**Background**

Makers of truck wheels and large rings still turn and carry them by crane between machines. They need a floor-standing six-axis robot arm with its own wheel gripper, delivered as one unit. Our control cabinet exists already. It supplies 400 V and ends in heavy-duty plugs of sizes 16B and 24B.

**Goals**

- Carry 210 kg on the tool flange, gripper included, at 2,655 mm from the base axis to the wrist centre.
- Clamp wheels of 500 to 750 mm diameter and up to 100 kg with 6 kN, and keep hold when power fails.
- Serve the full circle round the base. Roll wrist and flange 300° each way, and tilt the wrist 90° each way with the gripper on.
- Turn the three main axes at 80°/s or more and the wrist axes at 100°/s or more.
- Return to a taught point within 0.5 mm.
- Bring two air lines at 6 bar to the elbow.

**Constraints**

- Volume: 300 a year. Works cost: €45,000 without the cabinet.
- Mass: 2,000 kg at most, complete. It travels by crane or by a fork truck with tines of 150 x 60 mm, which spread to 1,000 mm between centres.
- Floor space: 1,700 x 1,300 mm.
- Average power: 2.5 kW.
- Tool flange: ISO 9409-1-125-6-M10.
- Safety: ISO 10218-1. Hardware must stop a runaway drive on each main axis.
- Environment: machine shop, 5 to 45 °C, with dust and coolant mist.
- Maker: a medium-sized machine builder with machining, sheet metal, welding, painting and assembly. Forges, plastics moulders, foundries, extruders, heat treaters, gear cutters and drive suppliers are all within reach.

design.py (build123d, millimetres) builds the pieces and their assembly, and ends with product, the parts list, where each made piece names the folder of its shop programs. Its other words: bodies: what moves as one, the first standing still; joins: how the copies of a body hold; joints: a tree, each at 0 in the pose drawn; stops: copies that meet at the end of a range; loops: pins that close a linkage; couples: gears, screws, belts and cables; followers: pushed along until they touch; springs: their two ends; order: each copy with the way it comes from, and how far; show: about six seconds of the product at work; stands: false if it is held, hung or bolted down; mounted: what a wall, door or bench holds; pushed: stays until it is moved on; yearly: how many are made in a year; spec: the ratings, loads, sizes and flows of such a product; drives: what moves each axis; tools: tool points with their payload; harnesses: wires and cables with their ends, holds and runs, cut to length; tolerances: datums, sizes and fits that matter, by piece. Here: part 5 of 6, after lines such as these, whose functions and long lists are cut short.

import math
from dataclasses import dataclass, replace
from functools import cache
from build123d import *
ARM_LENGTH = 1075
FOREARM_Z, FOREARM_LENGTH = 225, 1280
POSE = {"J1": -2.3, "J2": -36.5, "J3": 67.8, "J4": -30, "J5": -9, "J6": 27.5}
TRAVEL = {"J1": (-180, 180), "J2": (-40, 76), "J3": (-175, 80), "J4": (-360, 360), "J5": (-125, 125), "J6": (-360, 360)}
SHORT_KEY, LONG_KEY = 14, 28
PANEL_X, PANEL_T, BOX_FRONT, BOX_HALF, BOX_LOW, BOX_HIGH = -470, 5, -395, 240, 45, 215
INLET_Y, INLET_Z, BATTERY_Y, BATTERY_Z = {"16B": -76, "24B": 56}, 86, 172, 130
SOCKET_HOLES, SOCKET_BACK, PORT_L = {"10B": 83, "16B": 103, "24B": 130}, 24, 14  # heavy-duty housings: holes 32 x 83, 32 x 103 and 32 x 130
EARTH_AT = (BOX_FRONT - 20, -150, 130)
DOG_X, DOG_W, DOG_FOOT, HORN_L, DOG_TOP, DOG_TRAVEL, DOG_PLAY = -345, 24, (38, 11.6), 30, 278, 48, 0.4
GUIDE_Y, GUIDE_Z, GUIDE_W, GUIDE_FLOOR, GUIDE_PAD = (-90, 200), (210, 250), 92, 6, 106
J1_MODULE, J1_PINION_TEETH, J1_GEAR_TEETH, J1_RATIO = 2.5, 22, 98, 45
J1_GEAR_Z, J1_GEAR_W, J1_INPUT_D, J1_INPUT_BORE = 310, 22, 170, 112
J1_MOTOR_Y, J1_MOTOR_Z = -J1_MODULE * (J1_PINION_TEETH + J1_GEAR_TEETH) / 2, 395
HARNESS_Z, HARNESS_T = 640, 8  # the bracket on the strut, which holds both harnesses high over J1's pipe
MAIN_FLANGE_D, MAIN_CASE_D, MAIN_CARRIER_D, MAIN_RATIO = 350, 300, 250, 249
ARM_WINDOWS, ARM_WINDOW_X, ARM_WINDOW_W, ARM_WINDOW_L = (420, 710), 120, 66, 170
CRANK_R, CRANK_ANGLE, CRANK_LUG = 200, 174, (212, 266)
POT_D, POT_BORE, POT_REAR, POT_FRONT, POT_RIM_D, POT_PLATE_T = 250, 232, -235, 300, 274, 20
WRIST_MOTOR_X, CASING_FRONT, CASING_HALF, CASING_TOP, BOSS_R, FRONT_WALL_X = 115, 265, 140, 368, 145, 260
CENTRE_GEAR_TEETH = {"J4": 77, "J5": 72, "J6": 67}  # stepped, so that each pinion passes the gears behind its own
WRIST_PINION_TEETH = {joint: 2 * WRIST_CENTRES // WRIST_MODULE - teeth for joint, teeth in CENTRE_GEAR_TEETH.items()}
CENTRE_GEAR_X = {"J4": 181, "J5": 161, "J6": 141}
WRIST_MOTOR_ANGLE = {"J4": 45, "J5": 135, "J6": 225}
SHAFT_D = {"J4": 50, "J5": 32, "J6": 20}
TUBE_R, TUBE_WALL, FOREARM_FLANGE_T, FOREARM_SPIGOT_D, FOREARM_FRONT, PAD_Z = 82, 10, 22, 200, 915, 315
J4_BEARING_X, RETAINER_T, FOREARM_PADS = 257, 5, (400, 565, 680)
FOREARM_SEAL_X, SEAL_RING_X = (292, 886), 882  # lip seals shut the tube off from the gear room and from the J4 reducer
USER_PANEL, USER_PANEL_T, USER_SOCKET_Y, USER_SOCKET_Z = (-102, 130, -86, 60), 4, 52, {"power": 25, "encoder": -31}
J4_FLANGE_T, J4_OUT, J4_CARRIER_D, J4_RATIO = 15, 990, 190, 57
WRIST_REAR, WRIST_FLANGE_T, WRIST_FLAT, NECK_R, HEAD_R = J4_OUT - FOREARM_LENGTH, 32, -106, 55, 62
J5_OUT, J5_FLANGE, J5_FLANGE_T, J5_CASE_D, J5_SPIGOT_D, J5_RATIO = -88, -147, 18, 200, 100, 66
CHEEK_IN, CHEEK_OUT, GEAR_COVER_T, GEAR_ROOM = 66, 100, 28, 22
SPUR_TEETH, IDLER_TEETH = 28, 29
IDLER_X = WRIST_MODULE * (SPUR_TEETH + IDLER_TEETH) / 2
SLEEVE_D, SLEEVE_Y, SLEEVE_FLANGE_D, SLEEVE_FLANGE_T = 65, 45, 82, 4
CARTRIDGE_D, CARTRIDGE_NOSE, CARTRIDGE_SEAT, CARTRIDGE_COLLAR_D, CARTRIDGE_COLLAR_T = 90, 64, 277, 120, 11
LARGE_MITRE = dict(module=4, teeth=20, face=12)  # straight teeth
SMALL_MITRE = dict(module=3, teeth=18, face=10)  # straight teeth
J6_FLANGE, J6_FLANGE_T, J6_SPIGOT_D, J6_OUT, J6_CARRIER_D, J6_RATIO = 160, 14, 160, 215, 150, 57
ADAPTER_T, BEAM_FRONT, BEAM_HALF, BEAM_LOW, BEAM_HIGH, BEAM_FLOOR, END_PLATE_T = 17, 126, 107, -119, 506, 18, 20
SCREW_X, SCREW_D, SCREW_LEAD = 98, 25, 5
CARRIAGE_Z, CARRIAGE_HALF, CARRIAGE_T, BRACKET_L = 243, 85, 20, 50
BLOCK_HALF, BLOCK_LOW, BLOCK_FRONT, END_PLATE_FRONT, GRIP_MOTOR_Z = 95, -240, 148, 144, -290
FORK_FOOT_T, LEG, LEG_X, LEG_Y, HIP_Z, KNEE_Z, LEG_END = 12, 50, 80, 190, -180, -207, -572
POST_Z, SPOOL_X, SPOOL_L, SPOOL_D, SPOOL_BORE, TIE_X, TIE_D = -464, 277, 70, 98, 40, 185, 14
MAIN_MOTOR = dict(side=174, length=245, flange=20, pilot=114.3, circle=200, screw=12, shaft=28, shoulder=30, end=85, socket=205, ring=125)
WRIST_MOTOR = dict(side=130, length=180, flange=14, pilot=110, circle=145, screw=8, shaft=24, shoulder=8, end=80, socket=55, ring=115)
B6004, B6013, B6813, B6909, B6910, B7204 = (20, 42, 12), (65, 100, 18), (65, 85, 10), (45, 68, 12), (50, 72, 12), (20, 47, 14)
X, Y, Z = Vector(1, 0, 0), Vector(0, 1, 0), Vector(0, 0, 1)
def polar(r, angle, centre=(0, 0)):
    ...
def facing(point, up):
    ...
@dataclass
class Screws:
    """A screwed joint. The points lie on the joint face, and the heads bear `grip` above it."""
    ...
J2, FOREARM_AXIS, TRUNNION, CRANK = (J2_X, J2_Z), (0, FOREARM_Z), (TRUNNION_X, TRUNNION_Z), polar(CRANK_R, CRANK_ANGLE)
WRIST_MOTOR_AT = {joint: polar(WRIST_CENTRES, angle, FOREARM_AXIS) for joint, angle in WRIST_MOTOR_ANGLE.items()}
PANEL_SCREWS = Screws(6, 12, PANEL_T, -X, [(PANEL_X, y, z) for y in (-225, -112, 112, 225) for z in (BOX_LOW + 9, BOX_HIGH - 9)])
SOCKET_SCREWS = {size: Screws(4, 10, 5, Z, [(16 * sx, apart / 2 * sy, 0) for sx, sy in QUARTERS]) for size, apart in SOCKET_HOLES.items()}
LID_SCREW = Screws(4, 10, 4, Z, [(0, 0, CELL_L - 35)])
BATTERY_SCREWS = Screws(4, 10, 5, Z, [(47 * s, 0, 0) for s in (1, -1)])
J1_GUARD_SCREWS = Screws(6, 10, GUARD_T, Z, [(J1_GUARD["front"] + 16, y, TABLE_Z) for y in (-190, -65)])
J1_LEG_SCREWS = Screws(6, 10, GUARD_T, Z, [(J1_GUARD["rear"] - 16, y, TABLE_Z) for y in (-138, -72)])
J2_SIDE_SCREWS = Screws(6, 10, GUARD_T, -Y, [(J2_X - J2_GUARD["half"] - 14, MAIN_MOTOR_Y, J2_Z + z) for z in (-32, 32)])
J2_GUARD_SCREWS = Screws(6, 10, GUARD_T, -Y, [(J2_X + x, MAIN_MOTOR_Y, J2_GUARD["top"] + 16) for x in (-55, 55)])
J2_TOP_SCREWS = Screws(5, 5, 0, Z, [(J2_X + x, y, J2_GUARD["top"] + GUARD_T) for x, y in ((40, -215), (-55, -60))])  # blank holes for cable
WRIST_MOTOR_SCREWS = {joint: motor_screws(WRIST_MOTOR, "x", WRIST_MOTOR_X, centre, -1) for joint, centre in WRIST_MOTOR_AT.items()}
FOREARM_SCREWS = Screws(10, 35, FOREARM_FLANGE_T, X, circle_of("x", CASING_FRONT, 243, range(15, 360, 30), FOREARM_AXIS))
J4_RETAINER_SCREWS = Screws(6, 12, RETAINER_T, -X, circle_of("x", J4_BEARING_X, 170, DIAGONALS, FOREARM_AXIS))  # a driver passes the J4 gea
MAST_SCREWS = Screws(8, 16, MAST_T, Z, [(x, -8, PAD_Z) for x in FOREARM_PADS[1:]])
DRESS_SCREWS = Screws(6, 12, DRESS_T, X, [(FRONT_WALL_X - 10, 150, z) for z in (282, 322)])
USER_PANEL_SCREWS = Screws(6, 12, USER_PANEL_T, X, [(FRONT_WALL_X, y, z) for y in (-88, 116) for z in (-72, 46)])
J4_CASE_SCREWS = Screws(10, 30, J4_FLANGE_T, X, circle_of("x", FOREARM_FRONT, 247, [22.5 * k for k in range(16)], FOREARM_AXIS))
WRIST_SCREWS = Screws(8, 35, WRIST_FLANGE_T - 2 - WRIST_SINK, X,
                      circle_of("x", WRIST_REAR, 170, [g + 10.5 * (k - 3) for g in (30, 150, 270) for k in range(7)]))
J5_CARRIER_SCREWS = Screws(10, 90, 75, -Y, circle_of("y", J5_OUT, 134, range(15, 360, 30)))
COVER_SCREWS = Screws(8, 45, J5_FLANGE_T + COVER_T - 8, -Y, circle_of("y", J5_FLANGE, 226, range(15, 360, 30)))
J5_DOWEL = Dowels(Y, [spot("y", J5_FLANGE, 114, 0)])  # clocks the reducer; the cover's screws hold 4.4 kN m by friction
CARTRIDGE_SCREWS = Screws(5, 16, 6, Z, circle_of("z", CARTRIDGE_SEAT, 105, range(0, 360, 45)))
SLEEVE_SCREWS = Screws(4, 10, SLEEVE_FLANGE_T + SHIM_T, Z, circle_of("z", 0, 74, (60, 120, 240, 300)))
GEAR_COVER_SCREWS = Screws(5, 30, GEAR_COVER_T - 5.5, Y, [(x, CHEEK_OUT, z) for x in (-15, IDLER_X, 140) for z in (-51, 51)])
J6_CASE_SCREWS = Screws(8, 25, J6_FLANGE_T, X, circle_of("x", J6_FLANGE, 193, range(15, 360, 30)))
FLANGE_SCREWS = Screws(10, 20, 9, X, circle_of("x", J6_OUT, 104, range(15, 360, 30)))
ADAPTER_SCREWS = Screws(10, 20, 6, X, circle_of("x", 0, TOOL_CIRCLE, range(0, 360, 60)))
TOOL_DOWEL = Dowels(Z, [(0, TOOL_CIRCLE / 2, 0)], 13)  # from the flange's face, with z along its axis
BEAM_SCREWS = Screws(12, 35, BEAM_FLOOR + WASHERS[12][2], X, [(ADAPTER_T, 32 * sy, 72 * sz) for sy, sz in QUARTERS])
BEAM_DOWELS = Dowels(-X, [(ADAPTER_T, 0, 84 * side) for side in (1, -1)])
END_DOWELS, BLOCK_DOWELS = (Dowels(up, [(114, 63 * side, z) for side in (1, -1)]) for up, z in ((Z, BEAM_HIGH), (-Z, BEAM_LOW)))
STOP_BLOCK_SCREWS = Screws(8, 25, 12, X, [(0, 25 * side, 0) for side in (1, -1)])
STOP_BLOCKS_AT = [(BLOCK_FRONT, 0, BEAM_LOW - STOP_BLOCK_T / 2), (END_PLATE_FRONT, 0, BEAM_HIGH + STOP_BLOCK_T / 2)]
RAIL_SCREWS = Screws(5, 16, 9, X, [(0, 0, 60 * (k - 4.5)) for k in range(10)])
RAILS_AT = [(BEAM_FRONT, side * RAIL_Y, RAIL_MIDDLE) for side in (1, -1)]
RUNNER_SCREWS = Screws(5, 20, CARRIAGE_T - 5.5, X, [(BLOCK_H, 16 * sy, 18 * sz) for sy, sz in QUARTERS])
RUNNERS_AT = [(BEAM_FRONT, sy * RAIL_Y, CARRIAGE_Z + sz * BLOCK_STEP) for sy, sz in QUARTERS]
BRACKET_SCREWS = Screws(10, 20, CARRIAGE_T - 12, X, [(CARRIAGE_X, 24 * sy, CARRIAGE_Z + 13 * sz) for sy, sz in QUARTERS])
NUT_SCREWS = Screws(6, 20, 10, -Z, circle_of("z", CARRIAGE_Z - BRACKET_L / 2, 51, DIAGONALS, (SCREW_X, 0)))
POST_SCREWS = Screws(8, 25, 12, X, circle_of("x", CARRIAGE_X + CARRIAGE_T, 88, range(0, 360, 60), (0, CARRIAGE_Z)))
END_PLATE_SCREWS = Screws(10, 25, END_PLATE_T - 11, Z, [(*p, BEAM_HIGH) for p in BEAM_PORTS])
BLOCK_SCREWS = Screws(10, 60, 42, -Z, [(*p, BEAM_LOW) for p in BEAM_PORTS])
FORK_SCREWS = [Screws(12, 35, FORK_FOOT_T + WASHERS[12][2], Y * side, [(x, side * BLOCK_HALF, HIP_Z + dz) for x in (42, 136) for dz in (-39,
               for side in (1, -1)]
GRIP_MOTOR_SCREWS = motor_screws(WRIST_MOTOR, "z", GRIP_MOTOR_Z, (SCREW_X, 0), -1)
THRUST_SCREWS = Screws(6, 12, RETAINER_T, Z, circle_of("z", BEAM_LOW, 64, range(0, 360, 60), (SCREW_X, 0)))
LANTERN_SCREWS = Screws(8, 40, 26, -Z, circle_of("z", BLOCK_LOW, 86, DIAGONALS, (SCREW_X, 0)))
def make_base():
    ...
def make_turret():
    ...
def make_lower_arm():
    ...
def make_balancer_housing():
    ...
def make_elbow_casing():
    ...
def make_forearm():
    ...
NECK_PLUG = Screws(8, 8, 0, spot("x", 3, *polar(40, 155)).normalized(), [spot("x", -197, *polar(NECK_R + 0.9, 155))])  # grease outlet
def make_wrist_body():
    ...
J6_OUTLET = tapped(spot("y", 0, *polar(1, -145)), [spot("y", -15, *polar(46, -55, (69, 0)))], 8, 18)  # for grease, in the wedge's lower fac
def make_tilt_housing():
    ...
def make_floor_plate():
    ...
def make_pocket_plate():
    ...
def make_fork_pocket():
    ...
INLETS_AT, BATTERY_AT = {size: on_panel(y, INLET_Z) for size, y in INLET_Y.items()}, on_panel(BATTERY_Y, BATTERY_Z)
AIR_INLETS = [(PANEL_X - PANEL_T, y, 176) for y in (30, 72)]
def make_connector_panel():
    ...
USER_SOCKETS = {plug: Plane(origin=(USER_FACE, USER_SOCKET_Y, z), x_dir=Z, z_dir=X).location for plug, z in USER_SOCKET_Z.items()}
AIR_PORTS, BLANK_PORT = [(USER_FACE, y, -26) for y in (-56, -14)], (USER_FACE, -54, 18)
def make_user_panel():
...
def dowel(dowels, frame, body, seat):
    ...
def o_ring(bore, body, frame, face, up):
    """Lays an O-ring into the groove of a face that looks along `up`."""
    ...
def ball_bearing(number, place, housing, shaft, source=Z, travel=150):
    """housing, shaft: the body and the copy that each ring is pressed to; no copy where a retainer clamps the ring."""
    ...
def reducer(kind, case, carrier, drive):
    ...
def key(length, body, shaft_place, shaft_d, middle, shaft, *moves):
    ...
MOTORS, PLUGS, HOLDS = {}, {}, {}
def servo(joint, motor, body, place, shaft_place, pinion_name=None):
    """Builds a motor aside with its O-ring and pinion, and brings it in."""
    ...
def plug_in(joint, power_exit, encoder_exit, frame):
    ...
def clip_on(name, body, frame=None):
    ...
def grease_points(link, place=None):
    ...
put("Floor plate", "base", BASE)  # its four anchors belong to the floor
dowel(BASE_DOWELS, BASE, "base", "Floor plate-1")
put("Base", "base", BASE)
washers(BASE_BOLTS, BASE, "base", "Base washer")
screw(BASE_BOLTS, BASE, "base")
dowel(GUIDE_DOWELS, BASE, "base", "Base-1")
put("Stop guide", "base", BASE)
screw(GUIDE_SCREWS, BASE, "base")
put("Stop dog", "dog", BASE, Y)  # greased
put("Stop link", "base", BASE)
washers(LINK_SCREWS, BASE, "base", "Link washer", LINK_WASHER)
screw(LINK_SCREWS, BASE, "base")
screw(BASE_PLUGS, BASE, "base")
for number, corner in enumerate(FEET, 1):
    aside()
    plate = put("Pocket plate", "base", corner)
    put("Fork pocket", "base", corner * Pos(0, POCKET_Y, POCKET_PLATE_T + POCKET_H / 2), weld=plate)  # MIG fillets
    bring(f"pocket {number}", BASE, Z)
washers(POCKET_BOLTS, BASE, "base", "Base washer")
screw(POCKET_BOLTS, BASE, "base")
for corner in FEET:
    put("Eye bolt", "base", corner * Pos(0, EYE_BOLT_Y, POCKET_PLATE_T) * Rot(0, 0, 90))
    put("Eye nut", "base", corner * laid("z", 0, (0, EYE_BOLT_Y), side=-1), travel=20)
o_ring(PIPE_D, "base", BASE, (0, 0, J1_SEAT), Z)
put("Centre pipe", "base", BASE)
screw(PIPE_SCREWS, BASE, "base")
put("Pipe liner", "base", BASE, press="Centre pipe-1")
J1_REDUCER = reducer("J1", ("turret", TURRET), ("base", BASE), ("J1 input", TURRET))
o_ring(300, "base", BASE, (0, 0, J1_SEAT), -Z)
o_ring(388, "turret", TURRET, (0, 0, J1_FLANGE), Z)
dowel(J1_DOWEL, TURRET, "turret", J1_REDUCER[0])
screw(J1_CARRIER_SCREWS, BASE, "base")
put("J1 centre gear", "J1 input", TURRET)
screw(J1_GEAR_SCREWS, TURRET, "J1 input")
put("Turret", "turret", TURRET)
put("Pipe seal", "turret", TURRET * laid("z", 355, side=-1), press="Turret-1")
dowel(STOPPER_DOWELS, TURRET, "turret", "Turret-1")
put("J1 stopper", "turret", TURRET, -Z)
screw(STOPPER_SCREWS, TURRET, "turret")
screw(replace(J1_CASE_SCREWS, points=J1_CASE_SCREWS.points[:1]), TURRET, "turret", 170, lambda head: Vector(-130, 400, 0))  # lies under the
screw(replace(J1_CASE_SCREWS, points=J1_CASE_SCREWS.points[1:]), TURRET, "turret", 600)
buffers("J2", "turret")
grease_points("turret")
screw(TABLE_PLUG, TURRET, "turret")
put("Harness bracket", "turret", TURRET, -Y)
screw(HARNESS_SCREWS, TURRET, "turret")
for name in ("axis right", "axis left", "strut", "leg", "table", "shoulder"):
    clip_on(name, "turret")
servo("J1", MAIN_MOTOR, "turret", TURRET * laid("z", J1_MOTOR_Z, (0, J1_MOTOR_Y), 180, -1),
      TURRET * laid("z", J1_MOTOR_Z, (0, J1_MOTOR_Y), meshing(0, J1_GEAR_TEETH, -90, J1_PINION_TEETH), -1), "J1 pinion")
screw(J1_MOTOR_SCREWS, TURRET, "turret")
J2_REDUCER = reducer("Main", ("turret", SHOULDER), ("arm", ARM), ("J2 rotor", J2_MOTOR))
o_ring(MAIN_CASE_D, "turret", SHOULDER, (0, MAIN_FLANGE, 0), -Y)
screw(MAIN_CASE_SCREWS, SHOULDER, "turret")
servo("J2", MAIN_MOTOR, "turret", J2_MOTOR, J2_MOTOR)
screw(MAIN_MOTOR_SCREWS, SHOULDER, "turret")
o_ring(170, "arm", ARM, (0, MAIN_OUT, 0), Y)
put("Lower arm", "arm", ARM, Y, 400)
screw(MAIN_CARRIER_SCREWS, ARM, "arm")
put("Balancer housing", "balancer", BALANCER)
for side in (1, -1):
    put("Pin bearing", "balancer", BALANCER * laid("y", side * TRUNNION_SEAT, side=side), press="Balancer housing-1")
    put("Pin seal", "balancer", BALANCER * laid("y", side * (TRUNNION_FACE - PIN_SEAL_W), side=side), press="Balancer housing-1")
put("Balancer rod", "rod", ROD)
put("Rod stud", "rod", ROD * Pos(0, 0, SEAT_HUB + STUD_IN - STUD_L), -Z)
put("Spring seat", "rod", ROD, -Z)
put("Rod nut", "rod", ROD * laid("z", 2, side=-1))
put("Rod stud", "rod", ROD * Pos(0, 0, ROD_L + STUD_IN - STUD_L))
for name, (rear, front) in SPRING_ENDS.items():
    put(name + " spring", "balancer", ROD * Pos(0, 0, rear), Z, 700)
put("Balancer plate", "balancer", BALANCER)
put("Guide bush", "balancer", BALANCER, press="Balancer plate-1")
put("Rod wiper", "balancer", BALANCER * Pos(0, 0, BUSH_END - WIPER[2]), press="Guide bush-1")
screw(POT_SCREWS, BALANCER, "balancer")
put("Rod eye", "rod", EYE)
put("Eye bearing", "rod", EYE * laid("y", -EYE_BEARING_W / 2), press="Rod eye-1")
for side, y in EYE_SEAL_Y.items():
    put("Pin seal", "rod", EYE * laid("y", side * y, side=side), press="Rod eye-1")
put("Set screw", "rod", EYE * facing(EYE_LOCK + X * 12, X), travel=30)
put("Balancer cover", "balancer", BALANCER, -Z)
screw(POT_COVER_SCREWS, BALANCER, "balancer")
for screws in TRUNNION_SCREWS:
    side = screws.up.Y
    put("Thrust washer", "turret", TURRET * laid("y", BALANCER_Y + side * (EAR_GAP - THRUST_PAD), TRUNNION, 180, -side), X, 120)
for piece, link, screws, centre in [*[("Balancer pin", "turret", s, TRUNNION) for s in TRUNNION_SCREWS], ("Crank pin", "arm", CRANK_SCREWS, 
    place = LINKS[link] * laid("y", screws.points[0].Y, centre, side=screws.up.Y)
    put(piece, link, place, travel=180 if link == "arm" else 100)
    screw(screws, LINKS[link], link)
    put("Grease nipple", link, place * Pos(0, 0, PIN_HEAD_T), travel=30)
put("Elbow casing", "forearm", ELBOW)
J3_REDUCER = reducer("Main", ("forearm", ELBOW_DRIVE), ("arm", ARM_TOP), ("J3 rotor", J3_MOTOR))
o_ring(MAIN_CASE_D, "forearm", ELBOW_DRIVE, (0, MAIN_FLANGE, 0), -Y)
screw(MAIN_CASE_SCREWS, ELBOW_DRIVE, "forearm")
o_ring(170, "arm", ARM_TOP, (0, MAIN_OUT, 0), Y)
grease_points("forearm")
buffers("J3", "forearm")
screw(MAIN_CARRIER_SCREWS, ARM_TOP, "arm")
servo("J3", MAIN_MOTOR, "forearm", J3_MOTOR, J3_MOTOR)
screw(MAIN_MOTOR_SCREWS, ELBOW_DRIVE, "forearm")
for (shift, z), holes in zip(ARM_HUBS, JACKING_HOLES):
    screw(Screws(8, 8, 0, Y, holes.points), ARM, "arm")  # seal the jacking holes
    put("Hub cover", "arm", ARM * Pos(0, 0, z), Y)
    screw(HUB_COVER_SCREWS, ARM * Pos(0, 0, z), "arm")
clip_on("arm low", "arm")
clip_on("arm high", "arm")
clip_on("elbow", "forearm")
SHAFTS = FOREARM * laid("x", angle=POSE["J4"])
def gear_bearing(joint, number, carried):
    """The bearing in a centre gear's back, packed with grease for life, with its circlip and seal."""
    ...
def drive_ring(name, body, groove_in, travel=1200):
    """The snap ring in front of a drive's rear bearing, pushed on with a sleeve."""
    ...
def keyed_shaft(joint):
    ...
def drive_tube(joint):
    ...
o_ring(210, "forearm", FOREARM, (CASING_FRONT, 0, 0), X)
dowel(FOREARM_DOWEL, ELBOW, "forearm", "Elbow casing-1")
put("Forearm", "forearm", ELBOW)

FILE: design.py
put("Hub seal", "forearm", FOREARM * laid("x", FOREARM_SEAL_X[0], side=-1), press="Forearm-1")
grease_points("forearm", "tube")
aside()
put("J4 centre gear", "J4 shaft", SHAFTS)
put("J4 retainer", "forearm", ELBOW, X)
ball_bearing("6013", FOREARM * laid("x", J4_BEARING_X), ("forearm", None), ("J4 shaft", "J4 centre gear-1"))
drive_ring("WR65", "J4 shaft", "J4 centre gear-1", 40)
gear_bearing("J4", "6909", ("J5 shaft", "J5 centre gear-1"))
aside()
put("J5 centre gear", "J5 shaft", SHAFTS)
gear_bearing("J5", "6004", ("J6 shaft", "J6 shaft-1"))
aside()
keyed_shaft("J6")
put("J6 centre gear", "J6 shaft", SHAFTS, -Z)
bring("J6 drive", FOREARM, -X, 1200)
drive_ring("WR20", "J6 shaft", "J6 shaft-1")
drive_tube("J5")
bring("J5 drive", FOREARM, -X, 1200)
drive_ring("WR45", "J5 shaft", "J5 centre gear-1")
drive_tube("J4")
put("Steady bush", "J4 shaft", SHAFTS, travel=400, glue="J4 shaft-1")  # retaining compound
bring("J4 drive", FOREARM, -X, 1200)
screw(J4_RETAINER_SCREWS, ELBOW, "forearm", 130)
put("Seal ring", "J4 shaft", SHAFTS * Pos(0, 0, SEAL_RING_X), travel=400, press="J4 shaft-1")
put("Forearm seal", "forearm", FOREARM * laid("x", FOREARM_SEAL_X[1]), travel=400, press="Forearm-1")  # in view, and back first onto its ring
for joint in SHAFT_D:
    length, middle = shaft_keys(joint)[1]
    key(length, joint + " shaft", SHAFTS, SHAFT_D[joint], middle, joint + " shaft-1")
bring("forearm", FOREARM, X)
screw(FOREARM_SCREWS, ELBOW, "forearm", sideways=lambda p: Vector(0, p.Y, p.Z - FOREARM_Z))
for joint, centre in WRIST_MOTOR_AT.items():
    phase = meshing(POSE["J4"], CENTRE_GEAR_TEETH[joint], WRIST_MOTOR_ANGLE[joint], WRIST_PINION_TEETH[joint])
    servo(joint, WRIST_MOTOR, "forearm", ELBOW * laid("x", WRIST_MOTOR_X, centre, 0 if joint == "J4" else 180),
          ELBOW * laid("x", WRIST_MOTOR_X, centre, phase), joint + " pinion")
    screw(WRIST_MOTOR_SCREWS[joint], ELBOW, "forearm")
aside()
J4_REDUCER = reducer("J4", ("forearm", FOREARM), ("wrist", WRIST * Pos(-FOREARM_LENGTH, 0, 0)), ("J4 shaft", SHAFTS))
step(J4_REDUCER)
o_ring(210, "forearm", FOREARM, (FOREARM_FRONT, 0, 0), -X)
o_ring(125, "wrist", WRIST, (WRIST_REAR, 0, 0), X)
bring("J4 reducer", FOREARM, X, 450)
screw(J4_CASE_SCREWS, ELBOW, "forearm")

# Wrist. It is built on the bench, where its three mitre pairs are shimmed, and slides onto the shafts as one unit.
NECK = WRIST * laid("x", side=-1)


def snap_ring(name, body, groove_in, source=Z, travel=40):
    seat, outward, face, side = SNAP_RINGS[name]
    put("Snap ring " + name, body, NECK * laid("z", face, side=side), source, travel, snap=groove_in)


aside()
put("Wrist body", "wrist", WRIST)
put("Cartridge shim", "wrist", NECK)
aside()
put("Pinion cartridge", "wrist", NECK)
IN_CARTRIDGE, ON_J5_PINION, ON_J6_PINION = ("wrist", "Pinion cartridge-1"), ("J5 shaft", "J5 mitre pinion-1"), ("J6 shaft", "J6 mitre pinion-1")
ball_bearing("6910", NECK * Pos(0, 0, CARTRIDGE_NOSE), IN_CARTRIDGE, ON_J5_PINION, -Z)
snap_ring("BR72", "wrist", "Pinion cartridge-1")
put("J5 mitre pinion", "J5 shaft", NECK, -Z)
ball_bearing("6910", NECK * Pos(0, 0, J5_SPAN[1]), IN_CARTRIDGE, ON_J5_PINION)  # one sleeve presses both its rings
snap_ring("WR50", "J5 shaft", "J5 mitre pinion-1", travel=220)  # pushed on with a sleeve
snap_ring("WR30", "J6 shaft", "J6 mitre pinion-1", -Z, 100)  # waits behind the bearings, until the J6 pinion's nose spreads it
ball_bearing("6806", NECK * Pos(0, 0, J6_SPAN[1]), ON_J5_PINION, ON_J6_PINION, -Z)
snap_ring("BR42", "J5 shaft", "J5 mitre pinion-1", travel=100)
ball_bearing("6906", NECK * Pos(0, 0, SLEEVE_Y), ON_J5_PINION, ON_J6_PINION, -Z)
J6_MITRES = [put("J6 mitre pinion", "J6 shaft", NECK, -Z)]
bring("cartridge", WRIST, -X, 350)
screw(CARTRIDGE_SCREWS, NECK, "wrist")
screw(NECK_PLUG, WRIST, "wrist")
put("Tilt housing", "tilt", TILT, X)
J5_INPUT = WRIST * laid("y", angle=180 / LARGE_MITRE["teeth"], side=-1)
aside()
J5_REDUCER = reducer("J5", ("tilt", TILT), ("wrist", WRIST), ("J5 input", J5_INPUT))
step(J5_REDUCER)
dowel(J5_DOWEL, TILT, "tilt", J5_REDUCER[0])
put("J5 mitre wheel", "J5 input", J5_INPUT, -Z, press=J5_REDUCER[2])
o_ring(150, "wrist", WRIST, (0, J5_OUT, 0), Y)
o_ring(205, "tilt", TILT, (0, J5_FLANGE, 0), Y)
o_ring(205, "tilt", TILT, (0, J5_FLANGE - J5_FLANGE_T, 0), -Y)
bring("J5 reducer", WRIST, -Y)
screw(J5_CARRIER_SCREWS, WRIST, "wrist")
COVER = TILT * laid("y", J5_FLANGE - J5_FLANGE_T, side=-1)
put("Wrist cover", "tilt", COVER)
washers(COVER_SCREWS, TILT, "tilt")
screw(COVER_SCREWS, TILT, "tilt")
screw(Screws(8, 8, 0, Z, WRIST_COVER_HOLES[1].points), COVER, "tilt")  # grease outlet
FIRST_SPUR = 180 / SMALL_MITRE["teeth"] + POSE["J5"]
IDLER_PHASE = meshing(FIRST_SPUR, SPUR_TEETH, 0, IDLER_TEETH)
SECOND_SPUR = meshing(IDLER_PHASE, IDLER_TEETH, 0, SPUR_TEETH)
for number, link, sleeve, x, face, phase in ((1, "wrist", "Wrist sleeve", 0, HEAD_R, FIRST_SPUR),
                                             (2, "tilt", "Bearing sleeve", 2 * IDLER_X, CHEEK_OUT, SECOND_SPUR)):
    body, place, seat = f"cross shaft {number}", TILT * laid("y", 0, (x, 0), phase), LINKS[link] * laid("y", 0, (x, 0))
    put("Sleeve shim", link, seat * Pos(0, 0, face))
    aside()  # in this order an anvil backs each ring that takes a press force
    put(sleeve, link, seat)
    ball_bearing("6004", place * Pos(0, 0, SLEEVE_Y), (link, sleeve + "-1"), (body, f"Cross shaft-{number}"), -Z)
    shaft = put("Cross shaft", body, place)
    key(SHORT_KEY, body, place, SHAFT_D["J6"], CROSS_KEYS[0], shaft)
    J6_MITRES.append(put("J6 mitre gear", body, place, -Z, press=shaft))
    ball_bearing("6004", place * Pos(0, 0, CHEEK_OUT - B6004[2]), (link, sleeve + "-1"), (body, shaft))
    key(SHORT_KEY, body, place, SHAFT_D["J6"], CROSS_KEYS[1], shaft, X * 5, Z * 30)
    put("Spur gear", body, place, press=shaft)
    bring(body, TILT, Y)
    screw(SLEEVE_SCREWS.moved(0, 0, face), seat, link, 70)
put("Cheek seal", "tilt", TILT * laid("y", CHEEK_IN + 8), press="Tilt housing-1")
ball_bearing("6813", TILT * laid("y", CHEEK_OUT - B6813[2] - 2), ("tilt", "Tilt housing-1"), ("wrist", "Wrist sleeve-1"))
IDLER_AT = TILT * laid("y", 0, (IDLER_X, 0), IDLER_PHASE)
put("Idler pin", "tilt", IDLER_AT * Pos(0, 0, CHEEK_OUT - 20), press="Tilt housing-1")
aside()
put("Idler gear", "idler", IDLER_AT)
put("Idler bearing", "idler", IDLER_AT * Pos(0, 0, CHEEK_OUT + 3), press="Idler gear-1")
bring("idler", TILT, Y)
put("Gear cover", "tilt", TILT, Y)
screw(GEAR_COVER_SCREWS, TILT, "tilt")
grease_points("tilt")
put("Set screw", "tilt", TILT * facing(J6_OUTLET.points[0], J6_OUTLET.up), travel=20)
J6_INPUT = TILT * laid("x", 2 * IDLER_X, angle=SECOND_SPUR + 180 / SMALL_MITRE["teeth"])
aside()
J6_REDUCER = reducer("J6", ("tilt", TILT), ("flange", FLANGE), ("J6 input", J6_INPUT))
step(J6_REDUCER)
J6_MITRES.append(put("J6 mitre gear", "J6 input", J6_INPUT, -Z, press=J6_REDUCER[2]))
put("Centre cap", "flange", FLANGE * laid("x", J6_OUT), travel=30, press=J6_REDUCER[1])
o_ring(170, "tilt", TILT, (J6_FLANGE, 0, 0), -X)
bring("J6 reducer", TILT, X)
screw(J6_CASE_SCREWS, TILT, "tilt")
aside()
put("Tool flange", "flange", FLANGE * laid("x", J6_OUT))
dowel(TOOL_DOWEL, TOOL * laid("x"), "flange", "Tool flange-1")
bring("tool flange", FLANGE, X)
screw(FLANGE_SCREWS, FLANGE, "flange")
bring("wrist", WRIST, X, 350)
screw(WRIST_SCREWS, WRIST, "wrist", sideways=lambda p: Vector(0, p.Y, p.Z))

# Gripper
put("Gripper adapter", "flange", TOOL * laid("x"))
screw(ADAPTER_SCREWS, TOOL, "flange")
aside()
put("Beam", "flange", TOOL)
for pins in (BEAM_DOWELS, BLOCK_DOWELS, END_DOWELS):
    dowel(pins, TOOL, "flange", "Beam-1")
bring("beam", TOOL, X)
washers(BEAM_SCREWS, TOOL, "flange")
screw(BEAM_SCREWS, TOOL, "flange")
for rail in RAILS_AT:
    put("Rail", "flange", TOOL * Pos(rail), X)
    screw(RAIL_SCREWS.moved(*rail), TOOL, "flange")
for runner in sorted(RUNNERS_AT, key=lambda p: p[2]):
    put("Runner", "carriage", TOOL * Pos(runner), Z, 400)
SPINDLE = TOOL * Pos(SCREW_X, 0, 0)
aside()
put("Bearing block", "flange", TOOL)
for z in (THRUST_Z, THRUST_Z + B7204[2]):  # back to back
    ball_bearing("7204", SPINDLE * Pos(0, 0, z), ("flange", None), ("Grip rotor", "Ball screw-1"))
put("Thrust retainer", "flange", TOOL)
screw(THRUST_SCREWS, TOOL, "flange")
step([copy("Ball screw", "Grip rotor", SPINDLE), copy("Ball nut", "carriage", SPINDLE)], TOOL, Z)
put("Lock nut", "Grip rotor", SPINDLE * laid("z", THRUST_Z, side=-1))
put("Coupling", "Grip rotor", SPINDLE, -Z, clamp=["Ball screw-1", "Wrist motor rotor-4"])
put("Nut bracket", "carriage", TOOL, Z, 400)
screw(NUT_SCREWS, TOOL, "carriage")
bring("spindle", TOOL, X, last=Z * -14)
screw(BLOCK_SCREWS, TOOL, "flange", 200)
put("End plate", "flange", TOOL)
screw(END_PLATE_SCREWS, TOOL, "flange")
ball_bearing("6004", SPINDLE * Pos(0, 0, BEAM_TOP - B6004[2]), ("flange", "End plate-1"), ("Grip rotor", "Ball screw-1"))
put("Bearing cap", "flange", TOOL)
screw(CAP_SCREWS, TOOL, "flange")
for block in STOP_BLOCKS_AT:
    put("Stop block", "flange", TOOL * Pos(block), X)
    screw(STOP_BLOCK_SCREWS.moved(*block), TOOL, "flange")
put("Carriage plate", "carriage", TOOL, X)
for runner in RUNNERS_AT:
    screw(RUNNER_SCREWS.moved(*runner), TOOL, "carriage")
screw(BRACKET_SCREWS, TOOL, "carriage")
POSTS = [("carriage", TOOL * laid("x", 0, (0, CARRIAGE_Z)))]
put("Sliding post", *POSTS[0])
screw(POST_SCREWS, TOOL, "carriage")
put("Motor lantern", "flange", SPINDLE, -Z)
screw(LANTERN_SCREWS, TOOL, "flange", 120)
servo("Grip", WRIST_MOTOR, "flange", SPINDLE * laid("z", GRIP_MOTOR_Z, angle=180), SPINDLE * laid("z", GRIP_MOTOR_Z))
screw(GRIP_MOTOR_SCREWS, TOOL, "flange", 280)
aside()  # the fork is MIG welded in a jig; the bars' ends are bevelled by hand, and welded right through
put("Fork strap", "flange", TOOL)
for side in (1, -1):
    half = TOOL * Pos(LEG_X, 0, 0) * Rot(0, 0, 90 - 90 * side)
    block = put("Post block", "flange", half * Pos(0, LEG_Y, 0), weld="Fork strap-1")
    leg = put("Fork leg", "flange", half * laid("x", 0, (LEG_Y, KNEE_Z), -90, -1), -X, weld=block)
    hip = put("Fork hip", "flange", half * laid("x", 0, (HIP_Y, HIP_Z), -HIP_SLOPE, -1), Z, weld=leg)
    foot = put("Fork foot", "flange", TOOL * Pos(0, (side - 1) * (BLOCK_HALF + FORK_FOOT_T / 2), 0), X, weld=hip)
    put("Hip gusset", "flange", TOOL * Pos(0, 0, HIP_GUSSET_Z) * Rot(90 - 90 * side, 0, 0), X, 60, weld=[hip, foot])
    put("Hip rib", "flange", half, Z, 60, weld=[hip, foot])
    POSTS.append(("flange", TOOL * laid("x", 0, (side * LEG_Y, POST_Z))))
    post = put("Fork post", *POSTS[-1], weld=block)
    for turn in (0, 180):
        put("Post gusset", "flange", TOOL * Pos(0, side * LEG_Y, POST_Z) * Rot(turn, 0, 0), Z, 60, weld=[block, post])
put("Tie rod", "flange", TOOL * Pos(TIE_X, 0, POST_Z), Y, 500, weld=["Fork post-1", "Fork post-2"])
bring("fork", TOOL, X, 400)
for screws in FORK_SCREWS:
    washers(screws, TOOL, "flange")
    screw(screws, TOOL, "flange")
for body, post in POSTS:  # the spools turn freely on their posts
    put("Spool", body, post * Pos(0, 0, SPOOL_X))
    put("Spool washer", body, post * Pos(0, 0, POST_END))
    put("Spool screw", body, post * Pos(0, 0, POST_END + WASHER_T))

# Dress, plugs, panel and guards
put("Cable mast", "forearm", ELBOW)
screw(MAST_SCREWS, ELBOW, "forearm")
for name in ("mast", "first turn", "second turn", "nose"):
    clip_on(name, "forearm")
clip_on("collar", "wrist")
for name in ("wedge", "wrist"):
    clip_on(name, "tilt")
for name in ("beam high", "beam middle", "gripper"):
    clip_on(name, "flange", TOOL)
put("Dress bracket", "forearm", ELBOW, X, 30)
screw(DRESS_SCREWS, ELBOW, "forearm")
USER, USER_OUTLETS, HOODS = {plug: ELBOW * place for plug, place in USER_SOCKETS.items()}, {}, {}
aside()
put("User panel", "forearm", ELBOW)
for plug, place in USER.items():
    USER_OUTLETS[plug] = put("Socket 10B", "forearm", place, travel=60)
    screw(SOCKET_SCREWS["10B"], place, "forearm")
for piece, port in (("Air port", AIR_PORTS[0]), ("Air port", AIR_PORTS[1]), ("Blank plug", BLANK_PORT)):
    put(piece, "forearm", ELBOW * facing(port, X), travel=40)
    put("Port nut", "forearm", ELBOW * facing(-X * USER_PANEL_T + port, -X), travel=20)
bring("user panel", ELBOW, X, 100)
screw(USER_PANEL_SCREWS, ELBOW, "forearm", 100)
for plug, place in USER.items():
    HOODS[plug] = put("Hood", "forearm", place, travel=60, snap=USER_OUTLETS[plug])
plug_in("J1", Y, Y, TURRET)
plug_in("J2", Y - X, Y - X, TURRET)
plug_in("J3", -X, -X, ELBOW)
plug_in("J4", -X - Z, -Z, ELBOW)
plug_in("J5", -X - Z, -X - Z, ELBOW)
plug_in("J6", -X + Z, -X, ELBOW)
plug_in("Grip", -Y, -Y, TOOL)
EARTH = BASE * facing(EARTH_AT, -X)
put("Earth stud", "base", EARTH * Pos(0, 0, 14), travel=30)
for z in (0, 6.2):  # the earth wire's ring lies between the nuts
    put("Earth nut", "base", EARTH * Pos(0, 0, z), travel=20)
aside()
put("Connector panel", "base", BASE)
put("Panel shelf", "base", BASE, X, weld="Connector panel-1")  # MIG fillets
clip_on("base right", "base")
clip_on("base left", "base")
BASE_INLETS = {}
for size, place in INLETS_AT.items():
    BASE_INLETS[size] = put("Socket " + size, "base", BASE * place)
    screw(SOCKET_SCREWS[size], BASE * place, "base")
for port in AIR_INLETS:
    put("Air port", "base", BASE * facing(port, -X), travel=40)
    put("Port nut", "base", BASE * facing(X * PANEL_T + port, X), travel=20)
BATTERY = BASE * BATTERY_AT
put("Battery case", "base", BATTERY)
screw(BATTERY_SCREWS, BATTERY, "base")
step([copy("Cell", "base", BATTERY * Pos(p)) for p in CELLS_AT], BATTERY, Z)
put("Battery lid", "base", BATTERY)
screw(LID_SCREW, BATTERY, "base")
bring("panel", BASE, -X)
screw(PANEL_SCREWS, BASE, "base")

LAST_PANEL_SCREW = BODIES["base"][-1]
aside()  # the guards' corners are TIG welded
put("J1 guard hood", "turret", TURRET)
put("J1 guard wall", "turret", TURRET, -Y, weld="J1 guard hood-1")
put("J1 guard leg", "turret", TURRET, -X, weld="J1 guard wall-1")
bring("J1 guard", TURRET, Z, 450)
screw(J1_GUARD_SCREWS, TURRET, "turret")
screw(J1_LEG_SCREWS, TURRET, "turret")
aside()
put("J2 guard hood", "turret", TURRET)
for piece, source in (("J2 guard front", X), ("J2 guard back", -X)):
    put(piece, "turret", TURRET, source, weld="J2 guard hood-1")
bring("J2 guard", TURRET, -Y, 400)
screw(J2_GUARD_SCREWS, TURRET, "turret")
screw(J2_SIDE_SCREWS, TURRET, "turret")
screw(J2_TOP_SCREWS, TURRET, "turret")

# ======== Joints and gearing


def hinge(name, on, moves, frame, axis, point=(0, 0, 0)):
    limits = {"range": [round(end - POSE[name], 1) for end in TRAVEL[name]]} if name in TRAVEL else {}
    return {"name": name, "type": "hinge", "on": on, "moves": moves, "at": at(frame, point), "axis": way(frame, axis), **limits}


def spins(body, on, frame, axis, point=(0, 0, 0)):
    return hinge(body, on, body, frame, axis, point)


def geared(follows, drive, ratio, follower, driver, **more):
    return {"follows": follows, "drive": drive, "ratio": ratio, "between": [follower, driver], **more}


DEAD_CENTRE, FULL_LEAN = math.dist(J2, TRUNNION) - CRANK_R, math.dist(polar(CRANK_R, CRANK_ANGLE - TRAVEL["J2"][1], J2), TRUNNION)
ROD_RANGE = [math.floor(DEAD_CENTRE - BALANCER_LINE.length), math.ceil(FULL_LEAN - BALANCER_LINE.length)]
GRIP_RANGE = [BEAM_LOW + CARRIAGE_HALF - CARRIAGE_Z, BEAM_HIGH - CARRIAGE_HALF - CARRIAGE_Z]
JOINTS = [
    hinge("J1", "base", "turret", TURRET, Z), hinge("J2", "turret", "arm", ARM, Y), hinge("J3", "arm", "forearm", ELBOW, Y),
    hinge("J4", "forearm", "wrist", WRIST, X), hinge("J5", "wrist", "tilt", TILT, Y), hinge("J6", "tilt", "flange", TOOL, X),
    {"name": "Grip", "type": "slide", "on": "flange", "moves": "carriage", "at": at(SPINDLE, 0, 0, CARRIAGE_Z), "axis": way(TOOL, Z),
     "range": GRIP_RANGE},
    spins("balancer", "turret", BALANCER, Y),
    {"name": "rod", "type": "slide", "on": "balancer", "moves": "rod", "at": at(BALANCER, 0, 0, POT_FRONT), "axis": way(BALANCER, Z),
     "range": ROD_RANGE},  # J2's travel ends it
    {"name": "dog", "type": "slide", "on": "base", "moves": "dog", "at": at(BASE, DOG_X, 0, GUIDE_Z[1]), "axis": way(BASE, Y),
     "range": [-DOG_TRAVEL, DOG_TRAVEL]},
    spins("J1 input", "turret", TURRET, Z, (0, 0, J1_GEAR_Z)), spins("J1 rotor", "turret", TURRET, Z, (0, J1_MOTOR_Y, J1_MOTOR_Z)),
    spins("J2 rotor", "turret", SHOULDER, Y), spins("J3 rotor", "forearm", ELBOW, Y),
    *[spins(joint + " shaft", "forearm", FOREARM, X, (x, 0, 0)) for joint, x in CENTRE_GEAR_X.items()],
    *[spins(joint + " rotor", "forearm", ELBOW, X, (WRIST_MOTOR_X, *centre)) for joint, centre in WRIST_MOTOR_AT.items()],
    spins("J5 input", "tilt", TILT, Y, (0, J5_OUT, 0)), spins("cross shaft 1", "tilt", TILT, Y, (0, CHEEK_IN, 0)),
    spins("idler", "tilt", TILT, Y, (IDLER_X, CHEEK_OUT, 0)), spins("cross shaft 2", "tilt", TILT, Y, (2 * IDLER_X, CHEEK_IN, 0)),
    spins("J6 input", "tilt", TILT, X, (J6_FLANGE, 0, 0)), spins("Grip rotor", "flange", SPINDLE, Z)]
# The wrist is coupled: J4 carries the mitres of J5 and J6 round, J5 those of J6, and their motors make that good. A couple takes one driver,
# so these terms are left out, and the 1:1 mitres of J5 stand as 66:67, their wheel being counted against the link that tilts
COUPLES = [
    geared("J1 input", "J1", -J1_RATIO, J1_REDUCER[2], J1_REDUCER[1], unit=True),
    geared("J1 rotor", "J1 input", -J1_GEAR_TEETH / J1_PINION_TEETH, "J1 pinion-1", "J1 centre gear-1"),
    geared("J2 rotor", "J2", MAIN_RATIO, J2_REDUCER[2], J2_REDUCER[1], unit=True),
    geared("J3 rotor", "J3", -MAIN_RATIO, J3_REDUCER[2], J3_REDUCER[1], unit=True),
    geared("J4 shaft", "J4", J4_RATIO, J4_REDUCER[2], J4_REDUCER[1], unit=True),
    geared("J5 input", "J5", -J5_RATIO - 1, J5_REDUCER[2], J5_REDUCER[1], unit=True),
    geared("J5 shaft", "J5 input", -J5_RATIO / (J5_RATIO + 1), "J5 mitre pinion-1", "J5 mitre wheel-1"),
    geared("J6 input", "J6", J6_RATIO, J6_REDUCER[2], J6_REDUCER[1], unit=True),
    geared("cross shaft 2", "J6 input", -1, J6_MITRES[2], J6_MITRES[3]),
    geared("idler", "cross shaft 2", -SPUR_TEETH / IDLER_TEETH, "Idler gear-1", "Spur gear-2"),
    geared("cross shaft 1", "idler", -IDLER_TEETH / SPUR_TEETH, "Spur gear-1", "Idler gear-1"),
    geared("J6 shaft", "cross shaft 1", 1, J6_MITRES[0], J6_MITRES[1]),
    *[geared(joint + " rotor", joint + " shaft", -teeth / WRIST_PINION_TEETH[joint], joint + " pinion-1", joint + " centre gear-1")
      for joint, teeth in CENTRE_GEAR_TEETH.items()],
    geared("Grip rotor", "Grip", -360 / SCREW_LEAD, "Ball screw-1", "Ball nut-1", unit=True)]
# Rated and peak torque, and speed. J2 and J3 stand at their reducers' ratings; their motors give 30 x 249 x 0.8 = 5980 N m without end.
RATINGS = {"J1": (4800, 9800, 95), "J2": (4900, 12250, 90), "J3": (4900, 12250, 95), "J4": (1333, 3000, 120), "J5": (1333, 3000, 120),
           "J6": (706, 1500, 190), "Grip": (6000, 12000, 160)}
DRIVES = [{"joint": joint, "by": MOTORS[joint][0][:2], "rated": rated, "peak": peak, "speed": speed, "brake": True,
           **({"with": "J4"} if joint in ("J5", "J6") else {})}  # J6's motor turns with J5 too
          for joint, (rated, peak, speed) in RATINGS.items()]


# ======== Wiring
# The cabinet, with the main breaker and each rail's fuse or current limit, is left out. Its rails reach the two sockets on the connector panel:
#   400 V three-phase, one amplifier channel a motor: J1 to J3 18 A each (37 A for a second at peak torque), J4 to J6 and the gripper 7.5 A each,
#   on U, V, W and PE. In the arm these are loose, fine-stranded PTFE cores in sleeves, which bear 16 mm of radius and 1100 degrees a metre
#   90 V brake outputs, 0.5 A each, two more cores to each motor; the stop circuit cuts amplifiers and brake outputs, and the springs brake
#   5 V, 0.3 A on a pair of 0.75 mm2, and one serial pair to each encoder, in its screened cable. The gripper's 12 m lose 0.18 V of the 0.25 allowed
#   6 V from the four cells in the panel, fused in their case and spliced to the same cables, keeps the encoders' counts
#   earth, to a stud in the base, and through each motor's PE core and screws to the link that carries it
# Two hoses in the arm's harness bring the user's air from the panel to the elbow.

def power_cores(joint, sections=None):
    """Name, size and colour, and amps of each core of a motor's power plug."""
    usual, amps = (4, 18) if MOTORS[joint][1] is MAIN_MOTOR else (1.5, 7.5)
    phase, brake = (f"{section} mm2 " for section in sections or (usual, 0.5))
    return [("U", phase + "black", amps), ("V", phase + "brown", amps), ("PE", phase + "green-yellow", 0), ("W", phase + "grey", amps),
            ("BK1", brake + "white", 0.5), ("BK2", brake + "blue", 0.5)]


ENCODER_CORES = [("5V", "red", 0.3), ("0V", "black", 0.3),
                 *[(core, colour + " 0.14 mm2", 0.01) for core, colour in (("SD", "white"), ("XSD", "green"), ("6V", "orange"), ("0VB", "grey"))]]


def pinned(joint, cores, end):
    """Net, both pins, size and amps. A motor's plug counts its pins, a socket names them."""
    return [[core if core in ("PE", "6V", "0VB") else joint + core, joint + core, str(k) if end in PLUGS else joint + core, size, amps]
            for k, (core, size, amps) in enumerate(cores, 1)]


def power_wires(joint, end):
    return [[net, f"panel.{first}", f"{end}.{second}", size + " PTFE flex 600 V", amps]
            for net, first, second, size, amps in pinned(joint, power_cores(joint), end)]


def encoder_cable(joint, start, end):
    return {"kind": "2x0.75+4x0.14 screened robot cable", "d": 6.5, "from": start, "to": end, "cores": pinned(joint, ENCODER_CORES, end)}


def battery_leads(*joints):
    return [[net, start, end, wire, 0.01] for pin, net, wire in ((1, "6V", "AWG22 red"), (2, "0VB", "AWG22 black"))
            for start, end in [(f"battery.{pin}", f"splice.{pin}"), *[(f"splice.{pin}", f"panel.{joint}{net}") for joint in joints]]]


def motor_ends(*joints):
    return {name: {**end, "keyed": "labelled, and cut to reach one motor only"} for name, end in PLUGS.items() if name.split()[0] in joints}


def socket_end(on, socket, place):
    return {"on": on, "drawn": socket, "by": "heavy-duty", "amps": 40, "at": at(place, 0, 0, -SOCKET_BACK), "out": way(place, -Z),
            "fitted_in_place": True}


def panel_ends(size, lug_z, splice_y):
    """One of the base's sockets, and its two lugs on the battery case with their splices."""
    row = {"row": way(BASE, Z), "pitch": 6}
    return {"panel": socket_end("Connector panel-1", BASE_INLETS[size], BASE * INLETS_AT[size]),
            "battery": {"on": "Battery case-1", "by": "solder", "at": at(BASE, PANEL_X + 22, BATTERY_Y - 39, lug_z), "out": way(BASE, -Y), **row},
            "splice": {"by": "splice", "at": at(BASE, PANEL_X + 25, splice_y, lug_z), "along": way(BASE, -Y), **row}}


def air_ends(name, frame, ports, inward, first):
    return {f"{name} {k + 1}": {"on": f"Air port-{first + k}", "by": "fitting", "at": at(frame, inward * PORT_L + port), "out": way(frame, inward)}
            for k, port in enumerate(ports)}


def breakout(frame, point, along):
    return {"at": at(frame, point), "along": way(frame, along)}


def led(frame, *points):
    return [at(frame, p) for p in points]


def clips(*names):
    return {name: HOLDS[name] for name in names}


def sleeved(*via):
    return {"via": list(via), "cover": "sleeve"}


def wrapped(*via):
    return {"via": list(via), "cover": "spiral"}


# Both bundles rise freely along J1's axis, through the liner, which they fill by a fifth, to the bracket on the strut. The thick one lies on the axis.
# Sliding in it, their 0.9 m share half a turn: 200 degrees a metre, of the 310 that the encoder cables bear.
# Both harnesses are wired and clipped to the panel on the bench, and drawn through the centre pipe before it is screwed on
SHOULDER_HARNESS = {
    "name": "Shoulder", "after": LAST_PANEL_SCREW,
    "ends": {**panel_ends("16B", BATTERY_Z + 22, 20), **motor_ends("J1", "J2"),
             "earth": {"on": "Earth stud-1", "by": "ring M6", "at": at(EARTH, 0, 0, 5.2), "out": way(BASE, Y), "row": way(EARTH, Z)}},
    "holds": clips("base right", "axis right", "leg"),
    "runs": [["battery", 122, "splice", 140, *led(BASE, (-418, -40, 125)), "panel"], ["earth", 130, "panel"], ["panel", 103, "base right"],
             sleeved("base right", 900, *led(BASE, (-220, -52, 66), (-90, -36, 45), (-14, -22, 130)), *led(TURRET, (-8, -24, 400)), "axis right"),
             sleeved("axis right", 270, *led(TURRET, (-45, -32, 690), (-105, -40, 660)), "J1 power"),
             ["axis right", 260, *led(TURRET, (-30, -32, 705), (-90, -36, 700)), "J1 encoder"],
             sleeved("axis right", 360, *led(TURRET, (35, -32, 690), (85, -34, 630), (110, -40, 530)), "leg"),
             sleeved("leg", 175, *led(TURRET, (235, -80, 520)), "J2 power"), ["leg", 230, *led(TURRET, (228, -85, 530), (245, -165, 560)), "J2 encoder"]],
    "wires": [["PE", "panel.PE", "earth.1", "4 mm2 green-yellow"], *battery_leads("J1", "J2"), *power_wires("J1", "J1 power"),
              *power_wires("J2", "J2 power")],
    "cables": [encoder_cable(joint, "panel", joint + " encoder") for joint in ("J1", "J2")]}
ARM_ENDS = {**{joint: joint + " {}" for joint in ("J3", "J4", "J5", "J6")}, "Grip": "{} outlet"}
ARM_HARNESS = {
    "name": "Arm", "after": LAST_PANEL_SCREW,
    "ends": {**panel_ends("24B", BATTERY_Z + 4, 92), **motor_ends("J3", "J4", "J5", "J6"),
             **{plug + " outlet": socket_end("User panel-1", USER_OUTLETS[plug], place) for plug, place in USER.items()},
             **air_ends("air out", ELBOW, AIR_PORTS, -X, 1), **air_ends("air in", BASE, AIR_INLETS, X, 3)},
    "holds": {**clips("base left", "axis left", "strut", "table", "shoulder", "arm low", "arm high", "elbow"),
              "left fork": breakout(ELBOW, (0, 80, 200), Vector(-1, -1, -0.3)), "right fork": breakout(ELBOW, (-175, -90, 160), -Y),
              "front fork": breakout(ELBOW, (118, 30, 46), Vector(1, -0.2, -1))},
    "runs": [["battery", 42, "splice", 100, *led(BASE, (-422, 52, 122)), "panel"], ["panel", 96, "base left"],
             sleeved("base left", 930, *led(BASE, (-220, 48, 70), (-90, 24, 40), (-4, 8, 130)), *led(TURRET, (0, 6, 400)),
                     "axis left", 260, *led(TURRET, (-70, 4, HARNESS_Z + 68)), "strut", 420, *led(TURRET, (-115, 45, 480), (-45, 135, 405)), "table"),
             sleeved("table", 295, *led(TURRET, (10, 335, 390), (100, 352, 392)), "shoulder", 615, *led(SHOULDER, (-10, 375, 0)), "arm low", 690,
                     *led(ARM, (ARM_WINDOW_X, 340, 380), (ARM_WINDOW_X, 295, 490), (ARM_WINDOW_X, 295, 640), (ARM_WINDOW_X, 340, 750)), "arm high",
                     675, *led(ARM, (40, 390, ARM_LENGTH)), *led(ELBOW, (20, 440, 130), (40, 330, 225)), "elbow"),
             sleeved("elbow", 126, "left fork", 285, *led(ELBOW, (-130, 25, 175)), "right fork"),
             sleeved("left fork", 270, *led(ELBOW, (-25, 35, 150), (30, 35, 112), (95, 35, 72)), "front fork"),
             sleeved("front fork", 130, "power outlet"), ["front fork", 160, "encoder outlet"],
             ["front fork", 195, "air out 1"], ["front fork", 170, "air out 2"],
             ["air in 1", 155, "base left"], ["air in 2", 155, "base left"],
             sleeved("left fork", 315, *led(ELBOW, (-70, 60, 185), (-80, 130, 200), (-20, 165, 225)), "J4 power"),
             ["left fork", 260, *led(ELBOW, (-80, 55, 180), (-100, 120, 190), (-82, 152, 225)), "J4 encoder"],
             sleeved("right fork", 380, *led(ELBOW, (-165, -140, 60), (-140, -125, -70)), "J3 power"),
             ["right fork", 370, *led(ELBOW, (-160, -160, 60), (-125, -174, -65)), "J3 encoder"],
             sleeved("right fork", 315, *led(ELBOW, (-140, -180, 205), (-40, -175, 228)), "J5 power"),
             ["right fork", 175, *led(ELBOW, (-165, -150, 200)), "J5 encoder"],
             sleeved("right fork", 310, *led(ELBOW, (-140, -185, 190), (-30, -180, 208)), "J6 power"),
             ["right fork", 105, *led(ELBOW, (-160, -145, 156)), "J6 encoder"]],
    "wires": [*battery_leads(*ARM_ENDS), *[wire for joint, end in ARM_ENDS.items() for wire in power_wires(joint, end.format("power"))]],
    "cables": [*[encoder_cable(joint, "panel", end.format("encoder")) for joint, end in ARM_ENDS.items()],
               *[{"kind": "black PU hose 10x6.5", "d": 10, "from": f"air in {k}", "to": f"air out {k}"} for k in (1, 2)]]}
# The spare turns are clipped to the mast and stay there. J4, J5 and J6 each have a loop of their own, clipped to the two links of that joint.
# J4's is a U that rolls round the neck, a whole turn each way. J5's lies close to the wrist, inside J6's, which winds round the tilt housing
SPARE = [(*polar(135, -angle, (612, -25)), PAD_Z + 8 + angle / 30) for angle in range(30, 616, 45)]
J4_LOOP = ["nose", 1250, *led(WRIST, (-420, 190, 15), (-400, 295, -120), (-330, 385, -255), (-160, 375, -305), (-115, 270, -185), (-190, 185, -55)),
           "collar"]
J5_LOOP = ["collar", 810, *led(WRIST, (-215, 60, 170), (-130, 110, 160), (-95, 150, 50), (-70, 135, -75), (10, 100, -140), (120, 40, -140)), "wedge"]

J6_LOOP = ["wrist", 1300, *led(TILT, (45, 180, 40), (80, 290, -55), (225, 300, -115), (250, 95, 75)), "beam high"]
GRIPPER_HARNESS = {
    "name": "Gripper",
    "ends": {**{plug + " hood": {"on": USER_OUTLETS[plug], "drawn": HOODS[plug], "by": "heavy-duty", "amps": 40, "keyed": "coding pins",
                                 "at": at(place, 0, 0, HOOD_H), "out": way(place, Z)} for plug, place in USER.items()}, **motor_ends("Grip")},
    "holds": {**clips("mast", "first turn", "second turn", "nose", "collar", "wedge", "wrist", "beam high", "beam middle", "gripper"),
              "fork": breakout(ELBOW, (490, 20, -6), Vector(1, -0.6, 0.1))},
    "runs": [["power hood", 140, "fork"], ["encoder hood", 140, "fork"],
             ["fork", 585, *led(ELBOW, (570, -80, 50), (544, -105, 150), (520, -100, 260), (535, -50, 328)), "mast"],
             ["mast", 790, *led(ELBOW, *SPARE[:6]), "first turn", 760, *led(ELBOW, *SPARE[7:13]), "second turn"],
             wrapped("second turn", 425, *led(ELBOW, (700, 60, 375), (850, 40, 375), (910, 70, 365)), *J4_LOOP), wrapped(*J5_LOOP),
             wrapped("wedge", 300, *led(TILT, (172, -130, -30), (150, -160, 55)), *J6_LOOP),
             wrapped("beam high", 470, *led(TOOL, (7, -26, 410), (7, -92, 330)), "beam middle", 235, *led(TOOL, (7, -108, 0)), "gripper"),
             ["gripper", 325, *led(TOOL, (3, -75, -210), (3, -125, -300)), "Grip power"],
             ["gripper", 480, *led(TOOL, (0, -70, -210), (0, -135, -330), (13, -135, -440)), "Grip encoder"]],
    "cables": [{"kind": "4x0.75+2x0.25 robot cable", "d": 7, "from": "power hood", "to": "Grip power",
                "cores": pinned("Grip", power_cores("Grip", (0.75, 0.25)), "Grip power")},
               encoder_cable("Grip", "encoder hood", "Grip encoder")]}
HARNESSES = [SHOULDER_HARNESS, ARM_HARNESS, GRIPPER_HARNESS]


def copies(piece, shape):
    return [place * shape for place in PLACES[piece]]


if __name__ == "__main__":
    assembly = Compound(children=[
        *copies("Base", make_base()),  # Base
        *copies("Turret", make_turret()),  # Turret
        *copies("Lower arm", make_lower_arm()),  # Lower arm
        *copies("Balancer housing", make_balancer_housing()),  # Balancer housing
        *copies("Elbow casing", make_elbow_casing()),  # Elbow casing
        *copies("Forearm", make_forearm()),  # Forearm
        *copies("Wrist body", make_wrist_body()),  # Wrist body
        *copies("Tilt housing", make_tilt_housing()),  # Tilt housing
        *copies("Floor plate", make_floor_plate()),  # Floor plate
        *copies("Connector panel", make_connector_panel()),  # Connector panel
        *copies("Panel shelf", make_panel_shelf()),  # Panel shelf
        *copies("J1 stopper", make_j1_stopper()),  # J1 stopper
        *copies("Balancer cover", make_balancer_cover()),  # Balancer cover
        *copies("Cable mast", make_cable_mast()),  # Cable mast
        *copies("Dress bracket", make_dress_bracket()),  # Dress bracket
        *copies("Fork foot", make_fork_foot()),  # Fork foot
        *copies("Fork hip", make_fork_hip()),  # Fork hip
        *copies("Fork leg", make_fork_leg()),  # Fork leg
        *copies("Fork post", make_fork_post()),  # Fork post
        *copies("Post gusset", make_post_gusset()),  # Post gusset
        *copies("Fork strap", make_fork_strap()),  # Fork strap
        *copies("Tie rod", make_tie_rod()),  # Tie rod
        *copies("J1 guard hood", make_j1_guard_hood()),  # J1 guard hood
        *copies("J1 guard wall", make_j1_guard_wall()),  # J1 guard wall
        *copies("J1 guard leg", make_j1_guard_leg()),  # J1 guard leg
        *copies("J2 guard hood", make_j2_guard_hood()),  # J2 guard hood
        *copies("J2 guard front", make_j2_guard_front()),  # J2 guard front
        *copies("J2 guard back", make_j2_guard_back()),  # J2 guard back
        *copies("Pocket plate", make_pocket_plate()),  # Pocket plate
        *copies("Fork pocket", make_fork_pocket()),  # Fork pocket
        *copies("J4 retainer", make_j4_retainer()),  # J4 retainer
        *copies("Thrust retainer", make_thrust_retainer()),  # Thrust retainer
        *copies("Hub cover", make_hub_cover()),  # Hub cover
        *copies("J1 centre gear", make_j1_centre_gear()),  # J1 centre gear
        *copies("J1 pinion", make_j1_pinion()),  # J1 pinion
        *copies("J4 pinion", make_j4_pinion()),  # J4 pinion
        *copies("J5 pinion", make_j5_pinion()),  # J5 pinion
        *copies("J6 pinion", make_j6_pinion()),  # J6 pinion
        *copies("J4 centre gear", make_j4_centre_gear()),  # J4 centre gear
        *copies("J5 centre gear", make_j5_centre_gear()),  # J5 centre gear
        *copies("J6 centre gear", make_j6_centre_gear()),  # J6 centre gear
        *copies("J5 mitre pinion", make_j5_mitre_pinion()),  # J5 mitre pinion
        *copies("J5 mitre wheel", make_j5_mitre_wheel()),  # J5 mitre wheel
        *copies("J6 mitre gear", make_j6_mitre_gear()),  # J6 mitre gear
        *copies("Spur gear", make_spur_gear()),  # Spur gear
        *copies("Idler gear", make_idler_gear()),  # Idler gear
        *copies("Balancer pin", make_balancer_pin()),  # Balancer pin
        *copies("Centre pipe", make_centre_pipe()),  # Centre pipe
        *copies("Spring seat", make_spring_seat()),  # Spring seat
        *copies("Pinion cartridge", make_pinion_cartridge()),  # Pinion cartridge
        *copies("Bearing sleeve", make_bearing_sleeve()),  # Bearing sleeve
        *copies("Wrist sleeve", make_wrist_sleeve()),  # Wrist sleeve
        *copies("Cross shaft", make_cross_shaft()),  # Cross shaft
        *copies("Balancer plate", make_balancer_plate()),  # Balancer plate
        *copies("Rod eye", make_rod_eye()),  # Rod eye
        *copies("Tool flange", make_tool_flange()),  # Tool flange
        *copies("Gripper adapter", make_gripper_adapter()),  # Gripper adapter
        *copies("Sliding post", make_sliding_post()),  # Sliding post
        *copies("Spool washer", make_spool_washer()),  # Spool washer
        *copies("Balancer rod", make_balancer_rod()),  # Balancer rod
        *copies("J4 shaft", make_j4_shaft()),  # J4 shaft
        *copies("J5 shaft", make_j5_shaft()),  # J5 shaft
        *copies("J6 shaft", make_j6_shaft()),  # J6 shaft
        *copies("Rod stud", make_rod_stud()),  # Rod stud
        *copies("Guide bush", make_guide_bush()),  # Guide bush
        *copies("Outer spring", make_outer_spring()),  # Outer spring
        *copies("Middle spring", make_middle_spring()),  # Middle spring
        *copies("Inner spring", make_inner_spring()),  # Inner spring
        *copies("Core spring", make_core_spring()),  # Core spring
        *copies("Wrist cover", make_wrist_cover()),  # Wrist cover
        *copies("Gear cover", make_gear_cover()),  # Gear cover
        *copies("Beam", make_beam()),  # Beam
        *copies("End plate", make_end_plate()),  # End plate
        *copies("Bearing cap", make_bearing_cap()),  # Bearing cap
        *copies("Nut bracket", make_nut_bracket()),  # Nut bracket
        *copies("Bearing block", make_bearing_block()),  # Bearing block
        *copies("Carriage plate", make_carriage_plate()),  # Carriage plate
        *copies("Motor lantern", make_motor_lantern()),  # Motor lantern
        *copies("Spool", make_spool()),  # Spool
        *copies("Stop dog", make_stop_dog()),  # Stop dog
        *copies("Stop guide", make_stop_guide()),  # Stop guide
        *copies("Stop link", make_stop_link()),  # Stop link
        *copies("Pipe liner", make_pipe_liner()),  # Pipe liner
        *copies("Harness bracket", make_harness_bracket()),  # Harness bracket
        *copies("Steady bush", make_steady_bush()),  # Steady bush
        *copies("Post block", make_post_block()),  # Post block
        *copies("Hip rib", make_hip_rib()),  # Hip rib
        *copies("Crank pin", make_crank_pin()),  # Crank pin
        *copies("Cartridge shim", make_cartridge_shim()),  # Cartridge shim
        *copies("Sleeve shim", make_sleeve_shim()),  # Sleeve shim
        *copies("J6 mitre pinion", make_j6_mitre_pinion()),  # J6 mitre pinion
        *copies("Stop block", make_stop_block()),  # Stop block
        *copies("Hip gusset", make_hip_gusset()),  # Hip gusset
        *copies("User panel", make_user_panel()),  # User panel
        *copies("Main motor stator", make_motor_stator(MAIN_MOTOR)),  # Main motor stator
        *copies("Main motor rotor", make_motor_rotor(MAIN_MOTOR)),  # Main motor rotor
        *copies("Main motor encoder", make_encoder(MAIN_MOTOR)),  # Main motor encoder
        *copies("Wrist motor stator", make_motor_stator(WRIST_MOTOR)),  # Wrist motor stator
        *copies("Wrist motor rotor", make_motor_rotor(WRIST_MOTOR)),  # Wrist motor rotor
